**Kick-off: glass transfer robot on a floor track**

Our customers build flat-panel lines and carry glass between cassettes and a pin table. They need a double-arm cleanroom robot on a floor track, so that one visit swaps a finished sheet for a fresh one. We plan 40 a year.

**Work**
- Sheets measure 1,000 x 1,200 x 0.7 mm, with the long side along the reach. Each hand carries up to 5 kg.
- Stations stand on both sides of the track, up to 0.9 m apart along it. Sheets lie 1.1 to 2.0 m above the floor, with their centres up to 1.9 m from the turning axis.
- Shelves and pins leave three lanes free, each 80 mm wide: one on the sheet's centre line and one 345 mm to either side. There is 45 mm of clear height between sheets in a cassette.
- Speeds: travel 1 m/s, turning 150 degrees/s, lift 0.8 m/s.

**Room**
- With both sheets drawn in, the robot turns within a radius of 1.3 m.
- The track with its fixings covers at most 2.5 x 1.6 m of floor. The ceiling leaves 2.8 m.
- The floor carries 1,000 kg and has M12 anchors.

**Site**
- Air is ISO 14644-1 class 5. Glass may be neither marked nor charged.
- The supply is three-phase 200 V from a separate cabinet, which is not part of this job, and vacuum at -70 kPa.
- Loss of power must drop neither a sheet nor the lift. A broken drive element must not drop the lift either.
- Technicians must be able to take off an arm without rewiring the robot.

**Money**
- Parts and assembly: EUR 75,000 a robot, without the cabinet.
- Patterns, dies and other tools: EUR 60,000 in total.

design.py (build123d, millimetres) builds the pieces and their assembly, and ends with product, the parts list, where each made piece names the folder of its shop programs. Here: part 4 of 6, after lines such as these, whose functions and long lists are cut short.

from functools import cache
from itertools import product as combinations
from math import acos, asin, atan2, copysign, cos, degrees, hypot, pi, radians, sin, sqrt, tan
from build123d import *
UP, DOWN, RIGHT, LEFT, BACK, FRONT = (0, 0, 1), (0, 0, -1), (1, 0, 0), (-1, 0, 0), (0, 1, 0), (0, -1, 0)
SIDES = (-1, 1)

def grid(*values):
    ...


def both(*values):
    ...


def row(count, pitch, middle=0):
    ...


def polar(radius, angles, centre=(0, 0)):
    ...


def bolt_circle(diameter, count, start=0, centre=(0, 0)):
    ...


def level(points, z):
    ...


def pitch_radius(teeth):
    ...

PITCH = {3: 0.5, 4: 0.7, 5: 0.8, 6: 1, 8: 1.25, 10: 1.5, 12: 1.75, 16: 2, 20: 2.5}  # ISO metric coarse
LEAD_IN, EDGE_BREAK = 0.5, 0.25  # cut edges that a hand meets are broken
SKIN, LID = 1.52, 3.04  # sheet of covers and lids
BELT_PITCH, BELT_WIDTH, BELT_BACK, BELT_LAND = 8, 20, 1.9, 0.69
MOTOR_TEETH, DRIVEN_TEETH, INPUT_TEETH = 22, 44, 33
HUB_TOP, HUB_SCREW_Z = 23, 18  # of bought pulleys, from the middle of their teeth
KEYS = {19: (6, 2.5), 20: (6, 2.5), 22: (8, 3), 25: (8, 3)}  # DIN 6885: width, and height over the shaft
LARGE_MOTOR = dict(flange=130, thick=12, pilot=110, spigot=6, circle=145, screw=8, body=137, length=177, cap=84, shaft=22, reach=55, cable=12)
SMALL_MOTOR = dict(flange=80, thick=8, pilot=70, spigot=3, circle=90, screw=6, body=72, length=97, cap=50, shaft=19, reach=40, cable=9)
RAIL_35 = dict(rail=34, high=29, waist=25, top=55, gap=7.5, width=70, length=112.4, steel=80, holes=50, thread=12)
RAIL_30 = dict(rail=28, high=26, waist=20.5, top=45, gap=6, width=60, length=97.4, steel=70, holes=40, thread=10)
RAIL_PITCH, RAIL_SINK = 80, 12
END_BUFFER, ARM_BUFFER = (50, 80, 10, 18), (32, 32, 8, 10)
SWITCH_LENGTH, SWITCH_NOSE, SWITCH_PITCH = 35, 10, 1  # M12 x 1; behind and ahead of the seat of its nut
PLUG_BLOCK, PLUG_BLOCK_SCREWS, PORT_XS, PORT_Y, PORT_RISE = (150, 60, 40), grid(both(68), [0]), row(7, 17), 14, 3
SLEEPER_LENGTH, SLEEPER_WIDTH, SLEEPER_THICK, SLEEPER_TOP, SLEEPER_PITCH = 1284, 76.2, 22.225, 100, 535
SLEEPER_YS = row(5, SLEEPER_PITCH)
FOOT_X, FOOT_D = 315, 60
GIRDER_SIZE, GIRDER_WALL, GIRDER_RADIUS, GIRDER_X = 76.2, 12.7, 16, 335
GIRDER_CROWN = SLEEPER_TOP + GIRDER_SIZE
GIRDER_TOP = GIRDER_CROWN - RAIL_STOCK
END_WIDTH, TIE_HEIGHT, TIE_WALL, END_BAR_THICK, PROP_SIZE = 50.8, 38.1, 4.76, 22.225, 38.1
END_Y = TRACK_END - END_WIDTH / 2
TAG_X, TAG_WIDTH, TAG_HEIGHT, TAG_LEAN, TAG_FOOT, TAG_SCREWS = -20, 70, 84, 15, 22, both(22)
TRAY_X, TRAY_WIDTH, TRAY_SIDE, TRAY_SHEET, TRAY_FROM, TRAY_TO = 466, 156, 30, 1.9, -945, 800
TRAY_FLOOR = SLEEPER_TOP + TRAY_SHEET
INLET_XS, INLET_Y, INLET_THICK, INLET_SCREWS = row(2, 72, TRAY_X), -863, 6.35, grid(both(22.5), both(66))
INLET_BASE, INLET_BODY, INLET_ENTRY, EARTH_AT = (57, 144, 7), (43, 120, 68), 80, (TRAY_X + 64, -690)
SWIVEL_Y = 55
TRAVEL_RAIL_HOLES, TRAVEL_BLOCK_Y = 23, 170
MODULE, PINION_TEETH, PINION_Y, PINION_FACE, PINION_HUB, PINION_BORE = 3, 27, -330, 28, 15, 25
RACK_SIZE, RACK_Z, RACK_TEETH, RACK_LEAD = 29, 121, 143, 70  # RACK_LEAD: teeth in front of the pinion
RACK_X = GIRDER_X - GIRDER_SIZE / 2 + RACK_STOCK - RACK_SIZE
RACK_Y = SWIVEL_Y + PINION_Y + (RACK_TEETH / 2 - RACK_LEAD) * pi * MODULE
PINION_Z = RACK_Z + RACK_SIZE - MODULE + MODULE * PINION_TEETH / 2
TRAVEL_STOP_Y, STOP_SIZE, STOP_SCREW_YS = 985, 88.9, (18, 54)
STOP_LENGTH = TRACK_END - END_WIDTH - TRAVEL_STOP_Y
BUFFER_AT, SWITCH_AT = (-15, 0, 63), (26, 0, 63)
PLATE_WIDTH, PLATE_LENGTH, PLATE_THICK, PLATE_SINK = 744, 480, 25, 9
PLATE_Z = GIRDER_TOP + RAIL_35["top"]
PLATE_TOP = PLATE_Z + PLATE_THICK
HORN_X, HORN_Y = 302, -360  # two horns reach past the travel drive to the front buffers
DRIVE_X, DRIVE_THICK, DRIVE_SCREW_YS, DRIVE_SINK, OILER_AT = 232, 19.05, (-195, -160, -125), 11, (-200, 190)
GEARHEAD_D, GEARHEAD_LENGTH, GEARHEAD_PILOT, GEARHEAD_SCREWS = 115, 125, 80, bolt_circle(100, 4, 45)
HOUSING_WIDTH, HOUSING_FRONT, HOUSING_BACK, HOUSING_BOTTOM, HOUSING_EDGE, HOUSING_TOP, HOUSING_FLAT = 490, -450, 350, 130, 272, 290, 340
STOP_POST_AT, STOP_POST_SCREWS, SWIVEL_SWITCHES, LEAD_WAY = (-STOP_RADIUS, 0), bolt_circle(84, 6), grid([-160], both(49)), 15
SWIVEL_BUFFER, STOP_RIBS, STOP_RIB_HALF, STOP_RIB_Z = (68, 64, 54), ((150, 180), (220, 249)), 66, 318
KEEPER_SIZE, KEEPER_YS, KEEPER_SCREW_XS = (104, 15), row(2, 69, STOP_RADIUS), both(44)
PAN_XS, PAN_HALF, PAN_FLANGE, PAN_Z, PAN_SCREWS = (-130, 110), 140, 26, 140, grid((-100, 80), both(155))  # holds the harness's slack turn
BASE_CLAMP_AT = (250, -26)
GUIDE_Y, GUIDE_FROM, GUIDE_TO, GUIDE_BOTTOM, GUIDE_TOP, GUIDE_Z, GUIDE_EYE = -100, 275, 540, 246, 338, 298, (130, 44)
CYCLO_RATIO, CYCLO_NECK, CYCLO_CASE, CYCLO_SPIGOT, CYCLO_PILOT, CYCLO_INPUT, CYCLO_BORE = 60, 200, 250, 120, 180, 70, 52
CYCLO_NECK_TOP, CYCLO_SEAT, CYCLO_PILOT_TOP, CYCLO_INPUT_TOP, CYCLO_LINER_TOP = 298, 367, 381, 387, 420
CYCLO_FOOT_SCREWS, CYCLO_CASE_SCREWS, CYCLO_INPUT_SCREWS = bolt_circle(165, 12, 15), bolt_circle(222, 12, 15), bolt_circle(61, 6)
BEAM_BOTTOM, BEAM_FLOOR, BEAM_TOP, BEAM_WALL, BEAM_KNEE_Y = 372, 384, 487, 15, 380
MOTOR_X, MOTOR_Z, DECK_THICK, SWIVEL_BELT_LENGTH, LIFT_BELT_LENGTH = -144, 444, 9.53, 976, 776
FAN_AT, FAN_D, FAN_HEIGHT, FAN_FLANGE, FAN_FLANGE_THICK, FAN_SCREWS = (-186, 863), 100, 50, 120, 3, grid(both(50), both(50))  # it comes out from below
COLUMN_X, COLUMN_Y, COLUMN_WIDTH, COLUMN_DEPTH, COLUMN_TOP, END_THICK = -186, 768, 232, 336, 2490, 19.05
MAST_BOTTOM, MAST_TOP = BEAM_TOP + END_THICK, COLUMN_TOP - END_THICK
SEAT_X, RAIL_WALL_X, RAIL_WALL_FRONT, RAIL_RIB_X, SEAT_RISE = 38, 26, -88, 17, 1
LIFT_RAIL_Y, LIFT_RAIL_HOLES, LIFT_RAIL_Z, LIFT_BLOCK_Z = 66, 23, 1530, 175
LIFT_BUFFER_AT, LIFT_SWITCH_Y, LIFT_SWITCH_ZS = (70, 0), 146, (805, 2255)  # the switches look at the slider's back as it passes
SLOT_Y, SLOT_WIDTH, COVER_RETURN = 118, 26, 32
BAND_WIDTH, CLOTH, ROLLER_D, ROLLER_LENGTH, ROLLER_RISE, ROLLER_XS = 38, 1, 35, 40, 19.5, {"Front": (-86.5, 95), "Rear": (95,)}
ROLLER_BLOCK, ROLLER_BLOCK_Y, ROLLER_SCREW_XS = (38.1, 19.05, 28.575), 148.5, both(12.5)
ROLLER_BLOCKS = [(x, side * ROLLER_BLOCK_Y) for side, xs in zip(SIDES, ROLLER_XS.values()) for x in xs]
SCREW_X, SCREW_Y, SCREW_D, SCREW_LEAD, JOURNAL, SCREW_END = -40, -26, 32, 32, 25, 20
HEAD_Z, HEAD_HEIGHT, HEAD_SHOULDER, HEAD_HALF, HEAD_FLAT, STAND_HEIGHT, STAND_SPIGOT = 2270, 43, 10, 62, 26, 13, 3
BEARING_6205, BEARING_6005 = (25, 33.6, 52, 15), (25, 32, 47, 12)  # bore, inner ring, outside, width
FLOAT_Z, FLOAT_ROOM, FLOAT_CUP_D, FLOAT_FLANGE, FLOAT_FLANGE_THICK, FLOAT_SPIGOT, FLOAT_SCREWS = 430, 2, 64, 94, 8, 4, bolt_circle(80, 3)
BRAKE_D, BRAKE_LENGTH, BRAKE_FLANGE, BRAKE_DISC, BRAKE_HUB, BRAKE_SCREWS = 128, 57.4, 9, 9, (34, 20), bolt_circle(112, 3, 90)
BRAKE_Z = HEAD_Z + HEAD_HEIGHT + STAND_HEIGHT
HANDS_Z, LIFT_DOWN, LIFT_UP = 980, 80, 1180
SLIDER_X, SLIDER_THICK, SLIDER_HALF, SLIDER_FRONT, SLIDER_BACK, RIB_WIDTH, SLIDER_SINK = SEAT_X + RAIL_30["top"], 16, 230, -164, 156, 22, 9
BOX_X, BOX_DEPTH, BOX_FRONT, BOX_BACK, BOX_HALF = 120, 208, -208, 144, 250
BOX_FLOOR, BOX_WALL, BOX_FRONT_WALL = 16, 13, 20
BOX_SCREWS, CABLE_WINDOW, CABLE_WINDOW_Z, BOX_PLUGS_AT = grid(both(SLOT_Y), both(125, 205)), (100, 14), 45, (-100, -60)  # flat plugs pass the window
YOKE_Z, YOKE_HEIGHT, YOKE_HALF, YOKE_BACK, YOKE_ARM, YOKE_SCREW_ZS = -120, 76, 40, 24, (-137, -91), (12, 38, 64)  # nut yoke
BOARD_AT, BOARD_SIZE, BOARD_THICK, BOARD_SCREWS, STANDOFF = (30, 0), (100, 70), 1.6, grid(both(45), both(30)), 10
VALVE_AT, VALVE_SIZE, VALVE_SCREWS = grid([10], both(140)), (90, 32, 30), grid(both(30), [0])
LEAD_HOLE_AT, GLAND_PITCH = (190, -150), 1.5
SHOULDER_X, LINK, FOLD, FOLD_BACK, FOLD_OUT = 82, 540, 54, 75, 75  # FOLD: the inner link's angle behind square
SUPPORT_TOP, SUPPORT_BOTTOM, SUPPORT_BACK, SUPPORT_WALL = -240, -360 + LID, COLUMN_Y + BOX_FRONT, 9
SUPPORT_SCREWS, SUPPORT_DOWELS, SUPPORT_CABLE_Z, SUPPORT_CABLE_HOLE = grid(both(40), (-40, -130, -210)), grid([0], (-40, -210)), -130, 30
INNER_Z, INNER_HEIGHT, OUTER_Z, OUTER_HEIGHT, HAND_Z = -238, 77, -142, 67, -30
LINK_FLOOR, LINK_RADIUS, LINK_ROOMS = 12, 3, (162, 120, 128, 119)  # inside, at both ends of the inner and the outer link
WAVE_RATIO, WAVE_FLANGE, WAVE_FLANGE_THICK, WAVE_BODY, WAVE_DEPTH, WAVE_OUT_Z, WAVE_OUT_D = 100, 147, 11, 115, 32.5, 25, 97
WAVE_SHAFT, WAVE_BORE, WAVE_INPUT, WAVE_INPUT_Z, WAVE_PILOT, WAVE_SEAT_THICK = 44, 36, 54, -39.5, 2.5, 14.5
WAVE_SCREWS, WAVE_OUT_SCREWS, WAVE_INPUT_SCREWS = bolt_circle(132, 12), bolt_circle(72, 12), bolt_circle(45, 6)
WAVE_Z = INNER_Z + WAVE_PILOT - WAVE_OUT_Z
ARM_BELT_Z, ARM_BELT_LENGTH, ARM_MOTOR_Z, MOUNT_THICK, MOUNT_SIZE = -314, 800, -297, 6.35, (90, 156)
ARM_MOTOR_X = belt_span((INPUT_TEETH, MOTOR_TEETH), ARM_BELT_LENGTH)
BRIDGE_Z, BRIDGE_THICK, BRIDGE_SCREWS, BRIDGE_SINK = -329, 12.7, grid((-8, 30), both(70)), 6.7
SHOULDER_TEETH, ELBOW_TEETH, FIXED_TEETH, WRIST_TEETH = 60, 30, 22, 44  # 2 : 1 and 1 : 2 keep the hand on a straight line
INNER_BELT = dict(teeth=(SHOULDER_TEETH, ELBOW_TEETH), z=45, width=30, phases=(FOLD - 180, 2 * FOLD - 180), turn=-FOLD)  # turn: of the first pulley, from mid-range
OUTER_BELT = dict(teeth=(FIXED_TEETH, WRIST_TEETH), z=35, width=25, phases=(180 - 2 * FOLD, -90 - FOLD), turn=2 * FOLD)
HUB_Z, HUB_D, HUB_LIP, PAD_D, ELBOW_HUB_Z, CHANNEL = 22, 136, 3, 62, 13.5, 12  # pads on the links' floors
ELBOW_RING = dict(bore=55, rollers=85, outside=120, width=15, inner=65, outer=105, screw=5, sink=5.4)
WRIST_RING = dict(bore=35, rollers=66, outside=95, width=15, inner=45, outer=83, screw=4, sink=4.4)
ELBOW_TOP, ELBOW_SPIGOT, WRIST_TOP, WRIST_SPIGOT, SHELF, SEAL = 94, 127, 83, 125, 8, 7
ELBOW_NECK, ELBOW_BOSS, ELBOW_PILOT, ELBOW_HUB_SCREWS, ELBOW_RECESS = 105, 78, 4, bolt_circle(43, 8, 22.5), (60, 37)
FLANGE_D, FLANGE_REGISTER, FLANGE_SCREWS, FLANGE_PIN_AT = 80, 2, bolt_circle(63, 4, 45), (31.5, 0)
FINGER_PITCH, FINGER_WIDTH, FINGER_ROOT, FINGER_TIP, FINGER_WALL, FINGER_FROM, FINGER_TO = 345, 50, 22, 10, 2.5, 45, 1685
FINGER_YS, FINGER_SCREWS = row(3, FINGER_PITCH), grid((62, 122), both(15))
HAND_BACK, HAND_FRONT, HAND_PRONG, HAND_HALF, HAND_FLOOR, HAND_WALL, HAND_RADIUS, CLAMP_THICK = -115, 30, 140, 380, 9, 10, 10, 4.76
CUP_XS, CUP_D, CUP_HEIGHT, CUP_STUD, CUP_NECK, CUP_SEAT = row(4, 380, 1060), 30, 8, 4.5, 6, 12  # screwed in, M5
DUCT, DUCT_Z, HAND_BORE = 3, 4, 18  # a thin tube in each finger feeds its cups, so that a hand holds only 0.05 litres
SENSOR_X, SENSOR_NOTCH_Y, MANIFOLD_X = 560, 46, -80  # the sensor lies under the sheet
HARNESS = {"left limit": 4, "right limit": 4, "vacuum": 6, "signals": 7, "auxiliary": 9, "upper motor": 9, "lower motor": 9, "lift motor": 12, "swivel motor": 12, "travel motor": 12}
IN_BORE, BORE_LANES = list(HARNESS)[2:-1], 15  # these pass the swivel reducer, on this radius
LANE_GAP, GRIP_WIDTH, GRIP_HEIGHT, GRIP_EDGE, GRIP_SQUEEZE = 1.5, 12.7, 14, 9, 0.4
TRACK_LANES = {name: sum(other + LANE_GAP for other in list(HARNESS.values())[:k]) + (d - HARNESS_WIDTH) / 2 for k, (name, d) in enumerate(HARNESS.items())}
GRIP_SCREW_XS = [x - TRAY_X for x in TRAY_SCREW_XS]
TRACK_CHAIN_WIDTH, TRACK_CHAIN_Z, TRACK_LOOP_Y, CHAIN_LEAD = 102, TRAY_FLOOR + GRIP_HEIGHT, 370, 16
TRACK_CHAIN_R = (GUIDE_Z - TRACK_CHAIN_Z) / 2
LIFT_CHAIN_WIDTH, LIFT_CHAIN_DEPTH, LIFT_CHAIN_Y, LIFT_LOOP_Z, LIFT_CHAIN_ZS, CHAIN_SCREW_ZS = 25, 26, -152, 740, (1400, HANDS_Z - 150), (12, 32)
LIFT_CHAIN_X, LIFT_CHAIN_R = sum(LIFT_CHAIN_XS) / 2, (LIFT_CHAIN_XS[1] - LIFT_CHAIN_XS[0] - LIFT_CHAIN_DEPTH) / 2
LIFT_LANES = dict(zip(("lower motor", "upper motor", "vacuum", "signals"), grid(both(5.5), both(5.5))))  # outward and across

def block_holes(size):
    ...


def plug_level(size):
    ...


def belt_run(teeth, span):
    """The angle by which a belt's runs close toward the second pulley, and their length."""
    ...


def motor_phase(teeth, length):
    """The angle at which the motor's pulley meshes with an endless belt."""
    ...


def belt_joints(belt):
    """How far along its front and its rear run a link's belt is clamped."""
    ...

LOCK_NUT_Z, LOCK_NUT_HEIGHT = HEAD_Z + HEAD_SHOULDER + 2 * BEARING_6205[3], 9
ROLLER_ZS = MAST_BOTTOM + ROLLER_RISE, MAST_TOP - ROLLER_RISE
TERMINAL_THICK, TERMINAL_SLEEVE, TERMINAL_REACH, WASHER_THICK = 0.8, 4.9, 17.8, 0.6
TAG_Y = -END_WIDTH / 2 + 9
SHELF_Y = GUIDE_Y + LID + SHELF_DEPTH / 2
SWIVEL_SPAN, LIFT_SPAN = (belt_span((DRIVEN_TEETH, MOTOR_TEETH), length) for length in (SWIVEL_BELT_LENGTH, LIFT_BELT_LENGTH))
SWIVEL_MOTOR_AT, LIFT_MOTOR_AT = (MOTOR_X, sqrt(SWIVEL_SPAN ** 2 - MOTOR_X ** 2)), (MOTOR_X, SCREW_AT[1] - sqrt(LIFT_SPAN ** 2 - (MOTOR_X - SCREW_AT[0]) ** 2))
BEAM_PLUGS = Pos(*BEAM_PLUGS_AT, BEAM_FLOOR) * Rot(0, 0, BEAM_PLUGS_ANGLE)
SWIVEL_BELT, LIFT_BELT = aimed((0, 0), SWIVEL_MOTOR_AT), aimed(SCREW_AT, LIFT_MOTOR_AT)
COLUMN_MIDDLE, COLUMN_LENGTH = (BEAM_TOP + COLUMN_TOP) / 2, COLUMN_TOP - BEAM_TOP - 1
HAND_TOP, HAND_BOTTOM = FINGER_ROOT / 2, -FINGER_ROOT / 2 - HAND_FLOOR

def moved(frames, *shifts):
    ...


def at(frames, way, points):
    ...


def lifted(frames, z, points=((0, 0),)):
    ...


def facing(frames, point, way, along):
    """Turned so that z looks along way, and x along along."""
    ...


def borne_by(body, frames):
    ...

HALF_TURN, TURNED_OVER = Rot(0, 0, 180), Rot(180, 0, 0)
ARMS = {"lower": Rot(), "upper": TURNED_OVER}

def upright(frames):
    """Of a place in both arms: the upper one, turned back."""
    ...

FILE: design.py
def arm_frames(body, x, y, angle):
    return [(body.format(arm), Pos(x, SWIVEL_Y + y, HANDS_Z) * Rot(0, 0, angle) * turn) for arm, turn in ARMS.items()]


TRACK = [("track", Location())]
BOTH_WAYS = moved(TRACK, Rot(), HALF_TURN)  # right and left side, or front and rear end
END_BARS = moved(BOTH_WAYS, Pos(0, -END_Y, GIRDER_CROWN))
TAG = moved(END_BARS[:1], Pos(TAG_X, TAG_Y, END_BAR_THICK))
FEET = grid(both(FOOT_X), SLEEPER_YS)
TRAVEL_RAILS = lifted(TRACK, GIRDER_TOP, grid(both(GIRDER_X), [0]))
RACK = moved(TRACK, Pos(RACK_X, RACK_Y, RACK_Z))
INLETS = lifted(TRACK, TRAY_FLOOR + INLET_THICK, grid(INLET_XS, [INLET_Y]))
EARTH = facing(TRACK, (*EARTH_AT, TRAY_FLOOR + INLET_THICK), UP, FRONT)
TRAY_CLAMP = moved(TRACK, Pos(TRAY_X, SLEEPER_YS[2], TRACK_CHAIN_Z))

TRAVEL_STOPS = moved(BOTH_WAYS, Pos(GIRDER_X, TRAVEL_STOP_Y, GIRDER_CROWN), Pos(GIRDER_X, -TRAVEL_STOP_Y, GIRDER_CROWN) * HALF_TURN)

CARRIAGE = [("carriage", Pos(0, SWIVEL_Y, 0))]
GUIDE_CLAMP = moved(CARRIAGE, Pos(TRAY_X, SHELF_Y, GUIDE_Z))
BASE_CLAMP = facing(CARRIAGE, (*BASE_CLAMP_AT, PLATE_Z - GRIP_HEIGHT), DOWN, BACK)
STOP_POST = lifted(CARRIAGE, PLATE_Z, [STOP_POST_AT])
GEAR_MOTOR = facing(CARRIAGE, (DRIVE_X, PINION_Y, PINION_Z), LEFT, BACK)
PINION_SHAFT = facing(borne_by("travel pinion", CARRIAGE), (DRIVE_X, PINION_Y, PINION_Z), LEFT, DOWN)
PINION = moved(PINION_SHAFT, Pos(0, 0, DRIVE_X - RACK_X + PINION_HUB - 0.1) * TURNED_OVER)

SWIVEL = borne_by("swivel", CARRIAGE)
SWIVEL_INPUT = moved(borne_by("swivel input", SWIVEL), SWIVEL_BELT)
LIFT_SCREW = moved(borne_by("lift screw", SWIVEL), LIFT_BELT)
BEAM_MOTORS = facing(SWIVEL, (*SWIVEL_MOTOR_AT, MOTOR_Z), UP, BACK) + facing(SWIVEL, (*LIFT_MOTOR_AT, MOTOR_Z), UP, FRONT)
BEAM_ROTORS = [frame for body, driven, span, length in (("swivel rotor", SWIVEL_INPUT, SWIVEL_SPAN, SWIVEL_BELT_LENGTH), ("lift rotor", LIFT_SCREW, LIFT_SPAN, LIFT_BELT_LENGTH))
               for frame in moved(borne_by(body, driven), Pos(span, 0, 0) * Rot(0, 0, motor_phase(DRIVEN_TEETH, length)))]
KEEPERS = lifted(SWIVEL, STOP_RIB_Z - LID, grid([0], KEEPER_YS))
FAN = lifted(SWIVEL, BEAM_BOTTOM, [FAN_AT])

COLUMN = moved(SWIVEL, Pos(COLUMN_X, COLUMN_Y, 0))
SCREW_LINE = moved(COLUMN, Pos(SCREW_X, SCREW_Y, 0))
LIFT_RAILS = [frame for y in both(LIFT_RAIL_Y) for frame in facing(COLUMN, (SEAT_X, y, LIFT_RAIL_Z), RIGHT, BACK)]
COLUMN_ENDS = (UP, MAST_BOTTOM), (DOWN, MAST_TOP)  # the faces of foot and cap that look inward
ROLLER_STANDS = [frame for way, z in COLUMN_ENDS for x, y in ROLLER_BLOCKS for frame in facing(COLUMN, (x, y, z), way, RIGHT)]
ROLLERS = [frame for z in ROLLER_ZS for x, y in ROLLER_BLOCKS for frame in at(COLUMN, (0, -copysign(1, y), 0), [(x, y - copysign(ROLLER_BLOCK[1] / 2, y), z)])]
COLUMN_COVERS = moved(COLUMN, Pos(0, 0, COLUMN_MIDDLE), Pos(0, 0, COLUMN_MIDDLE) * TURNED_OVER)
THRUST_ZS = row(2, BEARING_6205[3], HEAD_Z + HEAD_SHOULDER + BEARING_6205[3] / 2)

LIFT = lifted(borne_by("lift", COLUMN), HANDS_Z)
BALL_NUT = moved(LIFT, Pos(SCREW_X, SCREW_Y, YOKE_Z))
BAND_CLAMPS = [frame for side in SIDES for y in both(SLOT_Y) for frame in facing(LIFT, (0, y, side * (SLIDER_HALF + CLOTH)), (0, 0, side), RIGHT)]
BOX = moved(LIFT, Pos(BOX_X, 0, 0))
BOARD = facing(BOX, (BOX_FLOOR + STANDOFF, *BOARD_AT), RIGHT, BACK)
VALVES = [frame for point in VALVE_AT for frame in facing(BOX, (BOX_FLOOR, *point), RIGHT, BACK)]
PLUG_BLOCKS = moved(SWIVEL, BEAM_PLUGS) + facing(BOX, (BOX_FLOOR, *BOX_PLUGS_AT), RIGHT, BACK)

ELBOW_AT = polar(LINK, [270 - FOLD], (SHOULDER_X, 0))[0]
WRIST_AT = polar(LINK, [90 + FOLD], ELBOW_AT)[0]
SUPPORTS = arm_frames("lift", SHOULDER_X, 0, 90)
ARM_INPUTS = lifted(arm_frames("{} input", SHOULDER_X, 0, 90), WAVE_Z)
ARM_MOTORS = moved(SUPPORTS, Pos(ARM_MOTOR_X, 0, ARM_MOTOR_Z))
ARM_ROTORS = moved(arm_frames("{} rotor", SHOULDER_X, 0, 90), Pos(ARM_MOTOR_X, 0, 0) * Rot(0, 0, motor_phase(INPUT_TEETH, ARM_BELT_LENGTH)))
ARM_PULLEYS = moved(ARM_ROTORS, Pos(0, 0, ARM_BELT_Z) * TURNED_OVER)
SHOULDER_SHAFTS = lifted(SUPPORTS, BRIDGE_Z)
INNER_LINKS = lifted(arm_frames("{} inner link", SHOULDER_X, 0, 270 - FOLD), INNER_Z)
ELBOWS = moved(INNER_LINKS, Pos(LINK, 0, 0))
ELBOW_SHAFTS = lifted(ELBOWS, HUB_Z)
OUTER_LINKS = lifted(arm_frames("{} outer link", *ELBOW_AT, 90 + FOLD), OUTER_Z)
ELBOW_HUBS = lifted(OUTER_LINKS, INNER_Z - OUTER_Z)
WRISTS = moved(OUTER_LINKS, Pos(LINK, 0, 0))
WRIST_HUBS = lifted(arm_frames("{} hand", *WRIST_AT, 0), OUTER_Z)
FIXED_PULLEYS = lifted(ELBOWS, OUTER_Z - INNER_Z)
HANDS = lifted(WRIST_HUBS, HAND_Z - OUTER_Z)
FORKS = upright(HANDS)  # the cups of both look up
FINGERS = lifted(FORKS, 0, grid([0], FINGER_YS))
CUPS = lifted(FINGERS, FINGER_ROOT / 2, grid(CUP_XS, [0]))
SENSORS = facing(FORKS, (SENSOR_X, FINGER_WIDTH / 2, FINGER_ROOT / 2 - 6), BACK, RIGHT)
MANIFOLDS = moved(HANDS, Pos(MANIFOLD_X, 0, -HAND_TOP))


def on_key(frames, shaft, z):
    """The place of a set screw whose tip bears on the shaft's key."""
    return at(frames, RIGHT, [(shaft / 2 + KEYS[shaft][1] + 8, 0, z)])


def rail_screws(rails, size, count):
    return at(rails, UP, grid([0], row(count, RAIL_PITCH), [size["high"] - RAIL_SINK]))


def turnbuckles(links, belt):
    """On both runs of a link's belt; they travel with it"""
    lean, radius = degrees(belt_run(belt["teeth"], LINK)[0]), pitch_radius(belt["teeth"][0])
    place = lambda side, along: Rot(0, 0, -side * lean) * Pos(along, side * radius, belt["z"]) * Rot(0, 0, 90 - 90 * side)
    return [frame for link, way in zip(links, (1, -1)) for frame in moved([link], *map(place, SIDES, belt_joints(belt)[::way]))]


def grip_screws(clamps):
    return at(clamps, UP, grid(GRIP_SCREW_XS, [0], [GRIP_HEIGHT]))


def ring_screws(frames, size, top):
    return at(frames, UP, level(bolt_circle(size["outer"], 8), top - size["sink"]))


FITTED = {}


def fit(name, piece, frames):
    """The copies of a piece; they are noted for the lists of bodies, joins and steps."""
    FITTED[name] = piece, frames
    return [place * piece for _, place in frames]


def copies(name, arm=None):
    """Their names; with arm, those of the lower or the upper arm."""
    names = [f"{name}-{k + 1}" for k in range(len(FITTED[name][1]))]
    half = len(names) // 2
    return {None: names, "lower": names[:half], "upper": names[half:]}[arm]


def numbers(vector):
    return [round(v, 4) + 0.0 for v in vector]


def point(frame, *xyz):
    return numbers((frame[1] * Pos(*xyz)).position)


def direction(frame, way):
    return numbers((frame[1] * Pos(way)).position - frame[1].position)


def put(name, way=UP, travel=None, arm=None):
    """Steps that bring the copies from way, as each of them sees it; a name may be a tuple, the parts of one unit."""
    names, steps = name if isinstance(name, tuple) else (name,), {}
    piece, frames = FITTED[names[0]]
    travel = travel or round(abs(piece.bounding_box().size.dot(Vector(way))) + 20)
    for unit in zip(*(copies(part, arm) for part in names)):
        come = direction(frames[int(unit[0].rsplit("-", 1)[1]) - 1], way)
        steps.setdefault((*come, len(unit) > 1 and unit[0]), {"put": [], "from": come, "travel": travel})["put"] += unit
    return list(steps.values())


def put_each(name):
    """A step for each copy."""
    steps = {copy: step | {"put": [copy]} for step in put(name) for copy in step["put"]}
    return [steps[copy] for copy in copies(name)]


def wound(name, arm=None):
    return [{"put": copies(name, arm), "in_place": "wound"}]


def halves(name):
    """A split clamp: its seat, then its cap, which is the same piece turned over."""
    return put(name, UP, arm="lower") + put(name, DOWN, arm="upper")


def built_aside(name, steps, way, travel):
    return [{"group": name, "steps": steps}, {"put": ["@" + name], "from": list(way), "travel": travel}]


def threads(d, depth, way, points, male=False, pitch=None):
    return [{"male": male, "d": d, "pitch": pitch or PITCH[d], "from": numbers(p), "to": numbers(Vector(p) - Vector(way) * depth)} for p in points]


# ================================================================ the product
STEEL, STAINLESS, ALUMINIUM, SHEET_ALUMINIUM, CAST_ALUMINIUM = "mild steel S235", "stainless steel 304", "aluminium 6061-T6", "aluminium 5052-H32", "aluminium A356"
WHITE, BLACK, HARD_ANODISED = "#e4e9ea paint", "black paint", "grey anodised aluminium"
MADE = {
    (STEEL, BLACK): ["Sleeper", "Girder", "End tie", "End prop", "End bar", "Carriage plate", "Drive bracket"],
    (STEEL, "zinc steel"): ["Anchor bracket", "Cover arm", "Motor deck", "Buffer keeper", "Bridge"],
    (STEEL, "blackened steel"): ["Travel stop", "Lift stop", "Drive shim", "Head shim"],
    (STEEL, WHITE): ["Beam lid", "Motor hood"],
    (STAINLESS, "polished stainless steel"): ["Track cover", "End plate"],
    (STAINLESS, "stainless steel"): ["Tag plate", "Cable tray", "Inlet plate", "Cable guide", "Cable pan", "Band clamp"],
    ("ductile iron", WHITE): ["Beam"],
    ("alloy steel 42CrMo4", "bright steel"): ["Stop post", "Shoulder shaft", "Elbow shaft"],
    (CAST_ALUMINIUM, WHITE): ["Base housing", "Lift box", "Arm support", "Inner link", "Outer link"],
    ("aluminium 6063-T6", WHITE): ["Mast", "Column strip"],
    (ALUMINIUM, WHITE): ["Column cap", "Elbow housing", "Wrist housing"],
    (ALUMINIUM, "aluminium"): ["Cover post", "Tray clamp", "Guide clamp", "Base clamp", "Clamp shelf", "Roller block", "Column foot", "Bearing cup", "Screw head", "Brake stand", "Slider", "Nut yoke", "Motor mount",
                               "Shoulder sleeve", "Elbow sleeve"],
    (ALUMINIUM, HARD_ANODISED): ["Swivel pulley", "Input pulley", "Elbow pulley", "Wrist pulley"],
    ("aluminium 7075-T6", HARD_ANODISED): ["Shoulder pulley", "Fixed pulley"],
    (ALUMINIUM, "black anodised aluminium"): ["Wrist flange", "Hand bracket", "Finger clamp"],
    (SHEET_ALUMINIUM, WHITE): ["Neck ring", "Rear column cover", "Box lid", "Support lid", "Inner lid", "Outer lid"],
    (SHEET_ALUMINIUM, "#8d9396 paint"): ["Front column cover"],
    ("rubber EPDM", "black rubber"): ["Inner gasket", "Outer gasket"],
    ("FR4", "green"): ["Valve board"],
}
SHARED = {"Travel stop": "stop_block", "Front column cover": "column_cover", "Rear column cover": "column_cover"} | dict.fromkeys(("Tray clamp", "Guide clamp", "Base clamp"), "track_clamp")


def bought():
    """What is sold as a unit: name, material, finish, then for each of its parts grams and threads."""
    stud = lambda d, length, pitch=None: threads(d, length, UP, [(0, 0, 0)], True, pitch)
    hub_thread = lambda bore: threads(6, 11.5 - KEYS[bore][1], RIGHT, [(bore / 2 + 11.5, 0, HUB_SCREW_Z)])
    block_threads = lambda size: threads(8, size["thread"], UP, block_holes(size))
    ring_threads = lambda size: threads(size["screw"], size["width"], UP, level(bolt_circle(size["inner"], 8), size["width"]))
    pulley = f"timing pulley HTD 8M, {BELT_WIDTH} wide, flanged, {{}} teeth, bore {{}} with keyway".format
    cup = f"flat suction cup {CUP_D}, conductive and mark-free, with sealed fitting M5"
    return [
        ("eye bolt DIN 580 M12", "steel", "zinc steel", {"Eye bolt": (163, stud(12, 20.5))}),
        ("levelling foot M20, disc 60", "stainless steel", "stainless steel", {"Levelling foot": (480, threads(20, SLEEPER_TOP - 30, UP, [(0, 0, SLEEPER_TOP - 2)], True))}),
        ("modular industrial socket 24B in a closed surface-mount housing with gland frame, IP65, power modules 690 V 40 A", "zinc", "grey paint", {"Inlet socket": (720, [])}),
        ("modular industrial socket 24B in a closed surface-mount housing with gland frame, IP65, modules for signals, 24 V 10 A and air", "zinc", "grey paint", {"Signal socket": (650, [])}),
        (f"cleanroom cable chain {TRACK_CHAIN_WIDTH} x {2 * GRIP_HEIGHT} in a PTFE cloth sleeve, bend radius 90", "fabric", "light grey plastic", {"Track chain": (850, [])}),
        (f"cleanroom cable chain {LIFT_CHAIN_WIDTH} x {LIFT_CHAIN_DEPTH} in a PTFE cloth sleeve, bend radius 80", "fabric", "light grey plastic", {"Lift chain": (380, [])}),
        *((f"sealing band {BAND_WIDTH} x {CLOTH}, antistatic coated fabric, {length} long", "fabric", "light grey plastic", {name: (round(0.045 * length), [])}) for name, length in (("Front band", 3900), ("Rear band", 3540))),
        (f"stud roller {ROLLER_D} x {ROLLER_LENGTH} on sealed ball bearings, M10", "stainless steel", "stainless steel", {"Band roller": (170, stud(10, 18))}),
        ("cable bush 47 x 44", "PA6", "black plastic", {"Cable bush": (4, [])}),
        ("plug block 150 x 60 x 40 with keyed plugs, for hybrid servo cables 600 V 40 A, signals and air", "PBT", "grey plastic", {"Plug block": (420, [])}),
        ("ring cable lug M5 for 2.5 mm2, with raised barrel", "copper, tinned", "tin", {"Earth terminal": (0.9, [])}),
        ("toothed lock washer DIN 6797 A 5.3", "spring steel", "zinc steel", {"Earth washer": (0.2, [])}),
        (f"profile rail 35, {TRAVEL_RAIL_HOLES * RAIL_PITCH} long, with two carriages, 49.5 kN", "bearing steel", "ground steel", {"Travel rail": (11600, []), "Travel block": (1450, block_threads(RAIL_35))}),
        (f"profile rail 30, {LIFT_RAIL_HOLES * RAIL_PITCH} long, with two carriages, 38.7 kN", "bearing steel", "ground steel", {"Lift rail": (8230, []), "Lift block": (880, block_threads(RAIL_30))}),
        (f"gear rack, module {MODULE}, {RACK_TEETH} teeth, hardened and ground", "alloy steel", "bright steel", {"Rack": (7800, [])}),
        (f"spur pinion, module {MODULE}, {PINION_TEETH} teeth, hardened and ground, bore {PINION_BORE} with keyway", "alloy steel", "bright steel",
         {"Pinion": (1180, threads(6, 9, RIGHT, [(25, 0, PINION_HUB / 2)]))}),
        ("polyurethane buffer 50 x 80, 90 Shore A, steel end plates, stud M10", "rubber", "yellow rubber", dict.fromkeys(("Travel buffer", "Lift buffer"), (250, stud(*END_BUFFER[2:])))),
        ("polyurethane buffer 32 x 32, 90 Shore A, stud M8", "rubber", "black rubber", {"Reach buffer": (42, stud(*ARM_BUFFER[2:]))}),
        ("polyurethane block buffer 68 x 64 x 54, 90 Shore A, 600 J", "rubber", "black rubber", {"Swivel buffer": (280, [])}),
        ("photoelectric switch M12 x 1 with background suppression, 5 to 250, 24 V 0.4 W, with lock nut", "brass", "nickel",
         dict.fromkeys(("Travel limit switch", "Swivel limit switch", "Lift limit switch"), (28, stud(12, SWITCH_LENGTH, SWITCH_PITCH)))),
        ("AC servo gear motor 200 V 1.5 kW, planetary 10 to 1, with brake, absolute encoder and thermal protector", "steel", "black paint",
         {"Travel motor": (15200, threads(10, 20, DOWN, level(GEARHEAD_SCREWS, 0))), "Travel motor shaft": (470, [])}),
        ("automatic grease dispenser 120 cm3, stud M10", "PC", "grey plastic", {"Lubricator": (260, stud(10, DRIVE_THICK))}),
        (f"hollow cycloidal reducer {CYCLO_RATIO} to 1, 1000 N m, with seals and a crossed roller main bearing for 5000 N m of tilt", "alloy steel", "grey steel",
         {"Swivel reducer flange": (15500, threads(12, 24, DOWN, level(CYCLO_FOOT_SCREWS, PLATE_TOP))), "Swivel reducer case": (14000, threads(10, 20, UP, level(CYCLO_CASE_SCREWS, CYCLO_SEAT))),
          "Swivel reducer input": (1200, threads(5, 10, UP, level(CYCLO_INPUT_SCREWS, CYCLO_INPUT_TOP)))}),
        ("AC servomotor 200 V 2 kW, 2000 rpm and 3000 at most, with brake, absolute encoder and thermal protector", "steel", "black paint", {"Large motor": (8950, []), "Large motor rotor": (550, [])}),
        ("AC servomotor 200 V 750 W, 3000 rpm, with absolute encoder and thermal protector", "steel", "black paint", {"Arm motor": (2070, []), "Arm motor rotor": (230, [])}),
        (pulley(MOTOR_TEETH, LARGE_MOTOR["shaft"]), "steel", "blackened steel", {"Large motor pulley": (440, hub_thread(LARGE_MOTOR["shaft"]))}),
        (pulley(MOTOR_TEETH, SMALL_MOTOR["shaft"]), "steel", "blackened steel", {"Arm motor pulley": (450, hub_thread(SMALL_MOTOR["shaft"]))}),
        (pulley(DRIVEN_TEETH, SCREW_END), "steel", "blackened steel", {"Lift pulley": (1900, hub_thread(SCREW_END))}),
        *((f"belt clamp with turnbuckle for HTD 8M, {belt['width']} wide", "aluminium", "aluminium", {name: (round(3.6 * belt["width"]), [])}) for name, belt in (("Inner tensioner", INNER_BELT), ("Outer tensioner", OUTER_BELT))),
        ("keyless shaft clamp 25 x 50 x 20 with eight screws, 400 N m", "steel", "bright steel", {"Shoulder clamp": (240, [])}),
        ("keyless shaft clamp 25 x 35 x 20 with one nut, 200 N m", "steel", "bright steel", {"Elbow clamp": (130, [])}),
        (f"rotary shaft seal {ELBOW_NECK} x {ELBOW_RING['outside']} x {SEAL}, type A, nbr", "rubber", "black rubber", {"Elbow seal": (24, [])}),
        (f"rotary shaft seal {FLANGE_D} x {WRIST_RING['outside']} x {SEAL}, type A, nbr", "rubber", "black rubber", {"Wrist seal": (18, [])}),
        ("mixed-flow fan 100, 24 V 20 W, with HEPA cartridge and finger guard", "PBT", "black plastic", {"Filter fan": (330, [])}),
        (f"ball screw and nut {SCREW_D} x {SCREW_LEAD}, thread 1774 long, 23.7 kN", "bearing steel", "bright steel",
         {"Ball screw": (11700, threads(JOURNAL, 12, UP, [(0, 0, LOCK_NUT_Z + 12)], True, 1.5)), "Ball nut": (1214, [])}),
        ("angular contact ball bearing 7205", "bearing steel", "bright steel", {"Thrust bearing inner ring": (46, []), "Thrust bearing outer ring": (84, [])}),
        ("self-locking shaft nut KMK5, M25 x 1.5", "steel", "blackened steel", {"Lock nut": (35, threads(JOURNAL, LOCK_NUT_HEIGHT, UP, [(0, 0, LOCK_NUT_HEIGHT)], pitch=1.5))}),
        ("spring-applied brake 23 N m, 24 V 30 W, bore 20, flange", "steel", "zinc steel", {"Lift brake": (3200, []), "Lift brake disc": (255, [])}),
        ("external circlip DIN 471 25 x 1.2", "spring steel", "blackened steel", {"Ball screw circlip": (1.8, [])}),
        ("parallel key DIN 6885 A 6 x 6 x 18", "steel", "bright steel", {"Ball screw key": (4.7, [])}),
        ("hexagon standoff M3 x 10, male and female", "brass", "nickel", {"Standoff": (2, stud(3, 6) + threads(3, 7, UP, [(0, 0, STANDOFF)]))}),
        ("3/2 vacuum valve 24 V 2 W, normally open, with vacuum switch", "PBT", "grey plastic", {"Vacuum valve": (160, [])}),
        ("blanking plug 6 for push-in ports", "PBT", "black plastic", {"Port plug": (1, [])}),
        ("cable gland M12 x 1.5 with strain relief, for 3 to 6.5", "PA6", "grey plastic", {"Cable gland": (4, stud(12, 8, GLAND_PITCH))}),
        ("oval blanking plug 82 x 26", "TPE", "black plastic", {"Hand hole plug": (12, [])}),
        ("hollow-shaft strain wave reducer, size 32, ratio 100, 137 N m, with shaft seals", "alloy steel", "grey steel",
         {"Arm reducer housing": (3060, []), "Arm reducer output": (900, threads(5, 7.5, UP, level(WAVE_OUT_SCREWS, WAVE_OUT_Z))),
          "Arm reducer input": (400, threads(4, 4.5, DOWN, level(WAVE_INPUT_SCREWS, WAVE_INPUT_Z)))}),
        ("bolted crossed roller bearing 55 x 120 x 15, static 29.5 kN", "bearing steel", "bright steel", {"Elbow roller outer ring": (631, []), "Elbow roller inner ring": (369, ring_threads(ELBOW_RING))}),
        ("bolted crossed roller bearing 35 x 95 x 15, static 22.3 kN", "bearing steel", "bright steel", {"Wrist roller outer ring": (371, []), "Wrist roller inner ring": (249, ring_threads(WRIST_RING))}),
        ("push-in vacuum manifold, four ports of 4", "PBT", "black plastic", {"Vacuum manifold": (14, [])}),
        ("hollow carbon fibre fork tube 50 x 22 x 1640, tapered, with end plugs and vacuum duct, made to order", "carbon fibre", "black plastic",
         {"Finger": (870, threads(3, 6, BACK, grid(row(2, 18, SENSOR_X), [FINGER_WIDTH / 2], [FINGER_ROOT / 2 - 6])) + threads(5, CUP_STUD + LEAD_IN, UP, grid(CUP_XS, [0], [FINGER_ROOT / 2])))}),
        (cup, "brass", "nickel", {"Cup fitting": (2.4, stud(5, CUP_STUD))}),
        (cup, "nitrile rubber", "black rubber", {"Vacuum cup": (1.5, [])}),
        ("reflective photoelectric sensor 24 V 0.4 W", "PBT", "black plastic", {"Sheet sensor": (12, [])}),
    ]


BEARINGS = {"Floating bearing": "BEARING 6205", "Shoulder bearing": "BEARING 6005", "Elbow bearing": "BEARING 6005"}


def rings(bearing):
    return f"{bearing} inner ring", f"{bearing} outer ring"


def pieces():
    entries = {name: {"bought": piece.label} for name, (piece, _) in FITTED.items() if piece.label}
    for name in entries:
        if name.endswith("belt"):
            entries[name] |= {"material": "rubber", "finish": "black rubber", "grams": round(FITTED[name][0].volume * 0.0013)}
    for (material, finish), names in MADE.items():
        entries |= {name: {"folder": SHARED.get(name, name.lower().replace(" ", "_")), "material": material, "finish": finish} for name in names}
    for label, material, finish, parts in bought():
        entries |= {name: {"bought": label, "material": material, "finish": finish, "grams": grams, "threads": cut} for name, (grams, cut) in parts.items()}
    for name in ("Beam lid screw", "Support lid screw", "Inner lid screw", "Outer lid screw"):
        entries[name]["finish"] = "zinc steel"  # zinc flake
    for name in ("Ball screw circlip", "Vacuum cup"):
        entries[name]["flexible"] = True
    return entries | {ring: {"bought": label} for bearing, label in BEARINGS.items() for ring in rings(bearing)}


def bodies():
    found = {}
    for name, (_, frames) in FITTED.items():
        for copy, (body, _) in zip(copies(name), frames):
            found.setdefault(body, []).append(copy)
    return found


def pairs(many, few, how):
    """Joins each copy of many to the copy of few that it stands on."""
    a, b = copies(many), copies(few)
    return [[copy, b[k * len(b) // len(a)], how] for k, copy in enumerate(a)]


def joins():
    welds = [[girder, other, "weld"] for girder in copies("Girder") for other in copies("Sleeper") + copies("End tie") + copies("End bar")]
    welds += pairs("End prop", "End tie", "weld") + pairs("End prop", "End bar", "weld") + pairs("Motor hood", "Beam lid", "weld")
    pressed = [("Column dowel", "Beam"), ("Yoke dowel", "Nut yoke"), ("Lift stop dowel", "Lift stop"), ("Support dowel", "Arm support"), ("Shoulder pin", "Shoulder shaft"), ("Wrist pin", "Wrist pulley"),
               ("Hand pin", "Wrist flange"), ("Cable bush", "Swivel reducer flange"), ("Shoulder bearing outer ring", "Inner link"), ("Elbow bearing outer ring", "Elbow pulley"),
               ("Elbow seal", "Elbow housing"), ("Wrist seal", "Wrist housing")]
    clipped = [("Ball screw circlip", "Ball screw"), ("Hand hole plug", "Arm support")]
    clamped = [("Shoulder clamp", "Shoulder shaft"), ("Shoulder clamp", "Shoulder pulley"), ("Elbow clamp", "Elbow shaft"), ("Elbow clamp", "Fixed pulley"),
               ("Inner tensioner", "Inner belt"), ("Outer tensioner", "Outer belt")]
    plugged = [["Port plug-1", "Vacuum valve-1", "press"]]  # held by the port's collet
    return welds + plugged + [join for how, seats in (("press", pressed), ("snap", clipped), ("clamp", clamped)) for many, few in seats for join in pairs(many, few, how)]


def hinge(name, on, frame, span=None, axis=UP):
    return {"name": name, "type": "hinge", "on": on, "moves": frame[0], "at": point(frame), "axis": list(axis)} | ({"range": span} if span else {})


SWIVEL_RANGE, PAYLOAD = [-255, 75], 5  # the hands face the stations on either side of the track, at 0 and -180
REACH = FOLD - FOLD_BACK, FOLD + FOLD_OUT
TRAVEL_RANGE = [END_BUFFER[1] - TRAVEL_STOP_Y - HORN_Y - SWIVEL_Y, TRAVEL_STOP_Y - END_BUFFER[1] - PLATE_LENGTH / 2 - SWIVEL_Y]
JOINTS = [
    {"name": "travel", "type": "slide", "on": "track", "moves": "carriage", "at": [0, SWIVEL_Y, PLATE_Z], "axis": list(BACK), "range": TRAVEL_RANGE},
    hinge("travel pinion", "carriage", PINION[0], axis=RIGHT),
    hinge("swivel", "carriage", lifted(SWIVEL, CYCLO_NECK_TOP)[0], SWIVEL_RANGE),
    hinge("swivel input", "swivel", lifted(SWIVEL_INPUT, CYCLO_SEAT)[0]),
    hinge("swivel rotor", "swivel", lifted(BEAM_ROTORS, MOTOR_Z)[0]),
    {"name": "lift", "type": "slide", "on": "swivel", "moves": "lift", "at": point(LIFT[0], SEAT_X, 0, 0), "axis": list(UP), "range": [-LIFT_DOWN, LIFT_UP]},
    hinge("lift screw", "swivel", lifted(LIFT_SCREW, LOCK_NUT_Z)[0]),
    hinge("lift rotor", "swivel", lifted(BEAM_ROTORS, MOTOR_Z)[1]),
]
STOPS = [
    {"joint": "travel", "at": TRAVEL_RANGE[1], "between": ["Carriage plate-1", "Travel buffer-1"]},
    {"joint": "travel", "at": TRAVEL_RANGE[0], "between": ["Carriage plate-1", "Travel buffer-2"]},
    {"joint": "lift", "at": -LIFT_DOWN, "between": ["Lift stop-1", "Lift buffer-1"]},
    {"joint": "lift", "at": LIFT_UP, "between": ["Lift stop-1", "Lift buffer-2"]},
]
SLINGS = [["Track chain-1", "track", "carriage"], *([f"{name}-1", "swivel", "lift"] for name in ("Lift chain", "Front band", "Rear band"))]
COUPLES = [
    {"follows": "travel pinion", "drive": "travel", "ratio": -360 / (pi * MODULE * PINION_TEETH), "between": ["Pinion-1", "Rack-1"]},
    {"follows": "swivel input", "drive": "swivel", "ratio": CYCLO_RATIO, "between": ["Swivel reducer input-1", "Swivel reducer case-1"], "unit": True},
    {"follows": "swivel rotor", "drive": "swivel input", "between": ["Large motor pulley-1", "Swivel pulley-1"], "belt": "Swivel belt-1"},
    {"follows": "lift screw", "drive": "lift", "ratio": -360 / SCREW_LEAD, "between": ["Ball screw-1", "Ball nut-1"], "unit": True},
    {"follows": "lift rotor", "drive": "lift screw", "between": ["Large motor pulley-2", "Lift pulley-1"], "belt": "Lift belt-1"},
]
# Motor torque x ratio x efficiency: 7.2 N m x 10 on a pinion of 81; 9.55 N m x 120; 9.55 N m x 2 on a lead of 32; 2.4 N m x 150, capped by the reducer
DRIVES = [
    {"joint": "travel", "by": ["Travel motor-1", "Travel motor shaft-1"], "rated": 1600, "peak": 4800, "speed": 1000, "brake": True},
    {"joint": "swivel", "by": ["Large motor-1", "Large motor rotor-1"], "rated": 900, "peak": 2500, "speed": 150, "brake": True},
    {"joint": "lift", "by": ["Large motor-2", "Large motor rotor-2"], "rated": 3200, "peak": 9600, "speed": 800, "brake": True},
]
for k, arm in enumerate(ARMS):
    n = k + 1
    JOINTS += [
        hinge(f"{arm} reach", "lift", INNER_LINKS[k], list(REACH)),
        hinge(f"{arm} elbow", INNER_LINKS[k][0], OUTER_LINKS[k], [-2 * a for a in REACH[::-1]]),
        hinge(f"{arm} wrist", OUTER_LINKS[k][0], lifted(WRIST_HUBS, WRIST_TOP)[k], list(REACH)),
        hinge(f"{arm} input", "lift", ARM_INPUTS[k]),
        hinge(f"{arm} rotor", "lift", lifted(ARM_ROTORS, ARM_MOTOR_Z)[k]),
    ]
    COUPLES += [
        {"follows": f"{arm} input", "drive": f"{arm} reach", "ratio": -WAVE_RATIO, "between": [f"Arm reducer input-{n}", f"Arm reducer output-{n}"], "unit": True},
        {"follows": f"{arm} rotor", "drive": f"{arm} input", "between": [f"Arm motor pulley-{n}", f"Input pulley-{n}"], "belt": f"Arm motor belt-{n}"},
        {"follows": f"{arm} elbow", "drive": f"{arm} reach", "ratio": -SHOULDER_TEETH / ELBOW_TEETH, "between": [f"Elbow pulley-{n}", f"Shoulder pulley-{n}"], "belt": f"Inner belt-{n}"},
        {"follows": f"{arm} wrist", "drive": f"{arm} elbow", "ratio": -FIXED_TEETH / WRIST_TEETH, "between": [f"Wrist pulley-{n}", f"Fixed pulley-{n}"], "belt": f"Outer belt-{n}"},
    ]
    DRIVES += [{"joint": f"{arm} reach", "by": [f"Arm motor-{n}", f"Arm motor rotor-{n}"], "rated": 137, "peak": 333, "speed": 110, "brake": False}]

SHOW = [
    {"move": {"lower reach": REACH[1]}, "seconds": 1.8},
    {"move": {"lift": 40}, "seconds": 0.6},
    {"move": {"lower reach": 0}, "seconds": 1.8},
    {"move": {"travel": -500, "swivel": -180, "lift": 800}, "seconds": 1.8},
    {"move": {"upper reach": REACH[1]}, "seconds": 1.8},
]


def cable(d, finish, *legs):
    """Each leg is a frame and corners in it; a corner is rounded to its fourth number, or else to three and a half diameters."""
    corners = [(frame[0], Vector(point(frame, *p[:3])), (*p, 3.5 * d)[3]) for frame, *points in legs for p in points]
    ways = [(b[1] - a[1]).normalized() for a, b in zip(corners, corners[1:])]
    through = [(*corners[0][:2], ways[0])]
    for (body, corner, radius), before, after in zip(corners[1:], ways, ways[1:]):
        back = radius * tan(radians(before.get_angle(after)) / 2)
        through += [(body, corner - before * back, before), (body, corner + after * back, after)] if back > 0.1 else [(body, corner, after)]
    through.append((*corners[-1][:2], ways[-1]))
    return {"d": d, "finish": finish, "through": [[body, numbers(p), numbers(way)] for body, p, way in through]}


IN_BEAM_Z, FOOT_BEND_Z, RISER_X, OUTSIDE_GIRDER_X = 472, 450, -96, 382
INLET_LEADS = (("rear limit", "front limit", "left limit", "right limit", "vacuum", "signals", "auxiliary"),
               ("lower motor", "swivel motor", "lift motor", "travel motor", "upper motor", "earth"))
IN_COLUMN = ("vacuum", "signals", "brake", "fan", "low limit", "high limit", "upper motor", "lower motor")


def from_gland(name):
    side = name in INLET_LEADS[1]
    k = INLET_LEADS[side].index(name)
    return INLETS[side], *((8 * SIDES[k % 2], INLET_ENTRY + y, 18 + 13 * (k // 2)) for y in (0, 24))


def from_inlet(name):
    """Along the tray, through the chain and the cable guide, and under the plate to the base clamp."""
    x, y, z, bend = TRAY_X + TRACK_LANES[name], BASE_CLAMP_AT[1] + TRACK_LANES[name], PLATE_Z - GRIP_HEIGHT, TRACK_CHAIN_R - 0.5
    loop, ahead = TRACK_LOOP_Y + TRACK_CHAIN_R, GUIDE_Y - 60
    return [from_gland(name), (TRACK[0], (x, SLEEPER_YS[1] - 60, TRACK_CHAIN_Z), (x, SLEEPER_YS[2], TRACK_CHAIN_Z), (x, loop, TRACK_CHAIN_Z, bend), (x, loop, GUIDE_Z, bend)),
            (CARRIAGE[0], (x, SHELF_Y, GUIDE_Z), (x, ahead, GUIDE_Z, 40), (x, ahead, z, 40), (x, y, z), (BASE_CLAMP_AT[0] - 25, y, z))]


def port(block, k, side, aside=0):
    """The last corners of a cable that is plugged into a plug block, on its incoming or its outgoing side."""
    x, y, high = PORT_XS[k], side * PORT_Y + aside, PLUG_BLOCK[2] + PORT_RISE
    return PLUG_BLOCKS[block], (x, y, IN_BEAM_Z - BEAM_FLOOR), (x, y, high)


def to_beam(name):
    """A loose turn in the pan, then up the reducer's bore: 1.2 m lie free between clamp and plug block, so the swivel twists them by 135 degrees a metre."""
    k, y = IN_BORE.index(name), BASE_CLAMP_AT[1] + TRACK_LANES[name]
    (u, v), half, z = bolt_circle(2 * BORE_LANES, len(IN_BORE))[k], 89 + 14 * (k // 2), PAN_Z + 7 + 13 * (k % 2)
    return from_inlet(name) + [(CARRIAGE[0], (half + 55, y, z), (half, y, z), (half, half, z), (-half, half, z), (-half, -half, z), (u, -half, z + 10), (u, v, z + 15), (u, v, PLATE_TOP)),
                               (SWIVEL[0], (u, v, CYCLO_LINER_TOP), (u, v, IN_BEAM_Z)), port(0, k, -1)]


def from_beam(name, aside=0):
    return backward([port(0, IN_BORE.index(name if name in IN_BORE else "auxiliary"), 1, aside)])


def to_column(name, aside=0):
    """Along the beam's left wall, to the column."""
    k = IN_COLUMN.index(name)
    side, z = 9 * (k % 3 - 1), IN_BEAM_Z + 7 - 8 * (k // 3)
    return from_beam(name, aside) + [(SWIVEL[0], (-228 + side, 270, z), (-250 + side, 400, z), (-238 + side, 570, z), (-236 + side, 665, z - 6))]

def to_box(name):
    """Up the mast's side wall, down and up through the chain, past the nut yoke and through the slider's window."""
    k, (out, across) = list(LIFT_LANES).index(name), LIFT_LANES[name]
    radius, y, riser, z = LIFT_CHAIN_R + out, LIFT_CHAIN_Y + across, (RISER_X, 14 * k - 46), row(4, 23, CABLE_WINDOW_Z)[k]
    (fixed, moving), top, low, end = row(2, 2 * radius, LIFT_CHAIN_X), LIFT_CHAIN_ZS[0] + 90, LIFT_LOOP_Z - radius, LIFT_CHAIN_ZS[1] - HANDS_Z
    return to_column(name) + [(COLUMN[0], (*riser, FOOT_BEND_Z), (*riser, top), (fixed, y, top), (fixed, y, LIFT_CHAIN_ZS[0]), (fixed, y, low, radius - 0.5), (moving, y, low, radius - 0.5)),
                              (LIFT[0], (moving, y, end), (moving, y, end + 30), (35, y, -40), (35, -SLOT_Y, z)), (BOX[0], (BOX_FLOOR + IN_BEAM_Z - BEAM_FLOOR, -SLOT_Y, z))]


def to_hand(k, lane):
    """Down the support, up the fixed shafts and along both links, to the wrist's bore. Nothing grips them in the links, so each joint's twist spreads over a metre."""
    return [(SUPPORTS[k], (SUPPORT_BACK + 50, 3.4 * lane, SUPPORT_CABLE_Z), (SUPPORT_BACK - 50, 3.4 * lane, SUPPORT_CABLE_Z), (440, 8 * lane, -260), (335, lane, -353.5), (0, lane, -353.5), (0, lane, BRIDGE_Z + 20)),
            (INNER_LINKS[k], (0, lane, HUB_Z), (0, lane, INNER_HEIGHT - 4), (120, lane, INNER_HEIGHT - 4), (200, lane, LINK_FLOOR + 2.3), (320, lane - 30, LINK_FLOOR + 2.3),
             (440, lane, LINK_FLOOR + 2.3), (LINK + 1, lane, LINK_FLOOR + 2.3), (LINK + 1, lane, INNER_BELT["z"])),
            (OUTER_LINKS[k], (0, lane, 20), (0, lane, OUTER_HEIGHT - 2.5), (70, lane, OUTER_HEIGHT - 2.5), (150, lane, LINK_FLOOR + 3), (300, lane - 25, LINK_FLOOR + 3), (440, lane, LINK_FLOOR + 3),
             (LINK, lane, LINK_FLOOR + 3), (LINK, lane, OUTER_BELT["z"]))]


def on_board(x, y):
    """The last corners of a lead that is plugged into the valve board."""
    return BOARD[0], (x, y, 60), (x, y, BOARD_THICK)


def backward(legs):
    return [(frame, *points[::-1]) for frame, *points in legs[::-1]]


PLUGS = {"signals": (-41, 0), "valve": ((-10, -27), (-10, 27)), "sensor": ((20, -27), (20, 27)), "service": (41, 0)}  # on the valve board


# The cabinet with its five drives, its 24 V supply and its stop circuit stands apart; its cables end at the two sockets on the track.
#   3 x 200 V, 8 kVA, a breaker for each drive, contacts of 40 A. A stop is of category 1 (IEC 60204-1): the drives brake all axes, then the contactors
#   open and all brakes fall in. Without mains, each arm drive shorts its motor's windings.
#     earth: a wire of 2.5 from the socket to the track's own earth screw; each motor's earth core bonds the body that the motor is screwed to
#     travel motor, 1.5 kW, 9 A, 27 A peak; swivel motor and lift motor, 2 kW, 11 A, 33 A peak: a drive each, hybrid cables 4 x 2.5 with brake and encoder pairs
#     lower and upper motor, 750 W, 4 A, 12 A peak: a drive each, hybrid cables 4 x 1 with an encoder pair
#   24 V, fused at 10 A, each lead at 2 A: motor brakes 3 x 0.8 A and lift brake 1.25 A from the drives' brake outputs; fan 0.85 A
#     auxiliary, 12 x 0.5, to the beam's plug block: lift brake, fan and the lift's switches
#     six limit switches to the drives' inputs; they trip 120 ahead of the travel's buffers, 135 ahead of the lift's and 24 degrees ahead of the swivel's, and from there the drive only creeps
#     signals, 12 x 0.25, to the valve board, fused at 1 A: it drives both valves, and feeds and reads both vacuum switches and sheet sensors
#   Vacuum, -70 kPa: tube of 6 to the valves, tubes of 4 to the hands. The valves are open without power, so a stop drops no sheet.
# The harness parts at the plug blocks in beam and lift box, so that column, arms, chain cables and swivel belt come off singly. Cable ties are left off
def cables():
    power, lead, tube = "orange plastic", "black rubber", "blue plastic"
    finish = lambda name: power if name.endswith("motor") else tube if name == "vacuum" else lead
    plug_z, plug_reach, motor_gap = MOTOR_Z + plug_level(LARGE_MOTOR), LARGE_MOTOR["cap"] / 2 + 2, (SWIVEL_MOTOR_AT[1] + LIFT_MOTOR_AT[1]) / 2
    plug_x, lane = DRIVE_X - GEARHEAD_LENGTH - plug_level(LARGE_MOTOR), BASE_CLAMP_AT[1] + TRACK_LANES["travel motor"]
    found = [cable(HARNESS[name], finish(name), *to_beam(name)) for name in IN_BORE]
    found += [cable(12, power, *from_inlet("travel motor"), (CARRIAGE[0], (170, lane, 170), (170, -120, 150), (70, -200, PINION_Z), (plug_x, -200, PINION_Z), (plug_x, PINION_Y + plug_reach, PINION_Z))),
              cable(3.6, "green plastic", from_gland("earth"), (EARTH[0], (45, 0, 35), (38, 0, TERMINAL_SLEEVE / 2), (TERMINAL_REACH, 0, TERMINAL_SLEEVE / 2)))]
    for name, (x, y) in zip(("left limit", "right limit"), SWIVEL_SWITCHES):
        lane, z = BASE_CLAMP_AT[1] + TRACK_LANES[name], PLATE_Z - GRIP_HEIGHT - 6
        found += [cable(4, lead, *from_inlet(name), (CARRIAGE[0], (PAN_XS[1], lane, z), (-70, lane, z), (PAN_XS[0], y, z), (x, y, z), (x, y, HOUSING_TOP - SWITCH_LENGTH)))]
    for name, side, stop in zip(INLET_LEADS[0], (1, -1), TRAVEL_STOPS):
        x, turn, rear, z = OUTSIDE_GIRDER_X, INLET_Y + INLET_ENTRY + 55, STOP_LENGTH + 25, SLEEPER_TOP + TRAY_SIDE + 10
        found += [cable(4, lead, from_gland(name), (TRACK[0], (x + 36, turn, z), (x, turn + 30 * (side > 0), z), *((x, side * (TRAVEL_STOP_Y + rear), up) for up in (z, GIRDER_CROWN + SWITCH_AT[2]))),
                        (stop, (SWITCH_AT[0], rear, SWITCH_AT[2]), (SWITCH_AT[0], SWITCH_LENGTH, SWITCH_AT[2])))]
    for name, side, y in (("swivel motor", -1, SWIVEL_MOTOR_AT[1] + plug_reach), ("lift motor", 1, LIFT_MOTOR_AT[1] - plug_reach)):
        x, gap, z = -228 - 7 * side, motor_gap - 7 * side, IN_BEAM_Z - 10
        found += [cable(12, power, *from_beam(name), (SWIVEL[0], (x, 270, z), (x - 15, gap, z), (MOTOR_X, gap, z), (MOTOR_X, gap, plug_z), (MOTOR_X, y, plug_z)))]
    for name, aside, x, z in zip(("low limit", "high limit"), (4, 9), (-24, -30), LIFT_SWITCH_ZS):
        found += [cable(4, lead, *to_column(name, aside), (COLUMN[0], (x + 30, -50, FOOT_BEND_Z), (x, LIFT_SWITCH_Y - 10, FOOT_BEND_Z), (x, LIFT_SWITCH_Y - 10, z - 60), (x, LIFT_SWITCH_Y, z),
                                                           (SEAT_X - SEAT_RISE - SWITCH_LENGTH, LIFT_SWITCH_Y, z)))]
    brake_top = BRAKE_Z + BRAKE_LENGTH
    found += [cable(6, lead, *to_column("brake", -8), (COLUMN[0], (SCREW_X - FLOAT_FLANGE / 2, SCREW_Y, FOOT_BEND_Z), (RISER_X, 20, FOOT_BEND_Z), (RISER_X, 20, brake_top + 30)), (SCREW_LINE[0], (-25, -5, brake_top + 30), (-25, -5, brake_top))),
              cable(4, lead, *to_column("fan", -2), (COLUMN[0], (12, -50, FOOT_BEND_Z)), (FAN[0], (0, 0, FOOT_BEND_Z - BEAM_BOTTOM), (0, 0, FAN_HEIGHT))),
              cable(7, lead, *to_box("signals"), on_board(*PLUGS["signals"])),
              cable(6, tube, *to_box("vacuum"), (VALVES[1], (-95, -7, 15), (-VALVE_SIZE[0] / 2, -7, 15))),
              cable(6, tube, (VALVES[0], (VALVE_SIZE[0] / 2, -7, 15), (95, -7, 15)), (VALVES[1], (95, -7, 15), (VALVE_SIZE[0] / 2, -7, 15))),
              cable(4, tube, (CARRIAGE[0], (DRIVE_X + DRIVE_THICK, *OILER_AT), (RACK_X + 14, *OILER_AT), (RACK_X + 14, PINION_Y + MODULE * (PINION_TEETH / 2 + 1) + 2, PINION_Z))),
              cable(5, lead, *backward([on_board(*PLUGS["service"])]), (BOX[0], (*LEAD_HOLE_AT, -190), (*LEAD_HOLE_AT, -BOX_HALF - 180), (LEAD_HOLE_AT[0] - 40, LEAD_HOLE_AT[1] - 50, -BOX_HALF - 250)))]
    for k, arm in enumerate(ARMS):
        motor_z, ahead, duct = ARM_MOTOR_Z + plug_level(SMALL_MOTOR), (MANIFOLD_X + 9, 0, -3), -SIDES[k] * DUCT_Z
        found += [cable(9, power, *to_box(f"{arm} motor"), port(1, 3 - k, -1)),
                  cable(9, power, (PLUG_BLOCKS[1], *((PORT_XS[3 - k], PORT_Y, z) for z in (PLUG_BLOCK[2] + PORT_RISE, SHOULDER_X - COLUMN_X - BOX_X - BOX_FLOOR))),
                        (SUPPORTS[k], (SUPPORT_BACK + 80, 0, SUPPORT_CABLE_Z), (490, 0, SUPPORT_CABLE_Z), (400, 0, motor_z), (ARM_MOTOR_X + SMALL_MOTOR["cap"] / 2 + 2, 0, motor_z))),
                  cable(4, lead, *backward([on_board(*PLUGS["valve"][k])]), (VALVES[k], (-11, 0, 90), (-11, 0, VALVE_SIZE[2] + 28))),
                  cable(4, tube, (VALVES[k], (-VALVE_SIZE[0] / 2, 7, 15), (-70, 7, 15)), *to_hand(k, 2.3), (HANDS[k], (-2.3, 0, -30), (-2.3, 0, -3), ahead)),
                  cable(4, lead, *backward([on_board(*PLUGS["sensor"][k])]), *to_hand(k, -2.3), (HANDS[k], (2.3, 0, -30), (2.3, 0, 0)),
                        (FORKS[k], (2.3, SENSOR_NOTCH_Y + 4, 0), (HAND_PRONG + 10, SENSOR_NOTCH_Y + 4, 0), (HAND_PRONG + 70, FINGER_WIDTH / 2 + 3, 5), (SENSOR_X - 15, FINGER_WIDTH / 2 + 3, 5))),
                  cable(4, tube, (HANDS[k], (MANIFOLD_X + 9, -6, -3), (-40, -8, 2), (0, -12, 2), (22, 0, duct), (FINGER_FROM, 0, duct)))]
        found += [cable(4, tube, (HANDS[k], (MANIFOLD_X, 20 * side, -5), (MANIFOLD_X, FINGER_PITCH * side, duct), (FINGER_FROM, FINGER_PITCH * side, duct))) for side in SIDES]
    return found


def one_after_another(*names, arm=None):
    """Each name comes along its own z; (name, way) or (name, way, travel) says otherwise."""
    steps = []
    for entry in names:
        steps += entry if isinstance(entry, list) else put(*(entry if isinstance(entry, tuple) else (entry,)), arm=arm)
    return steps
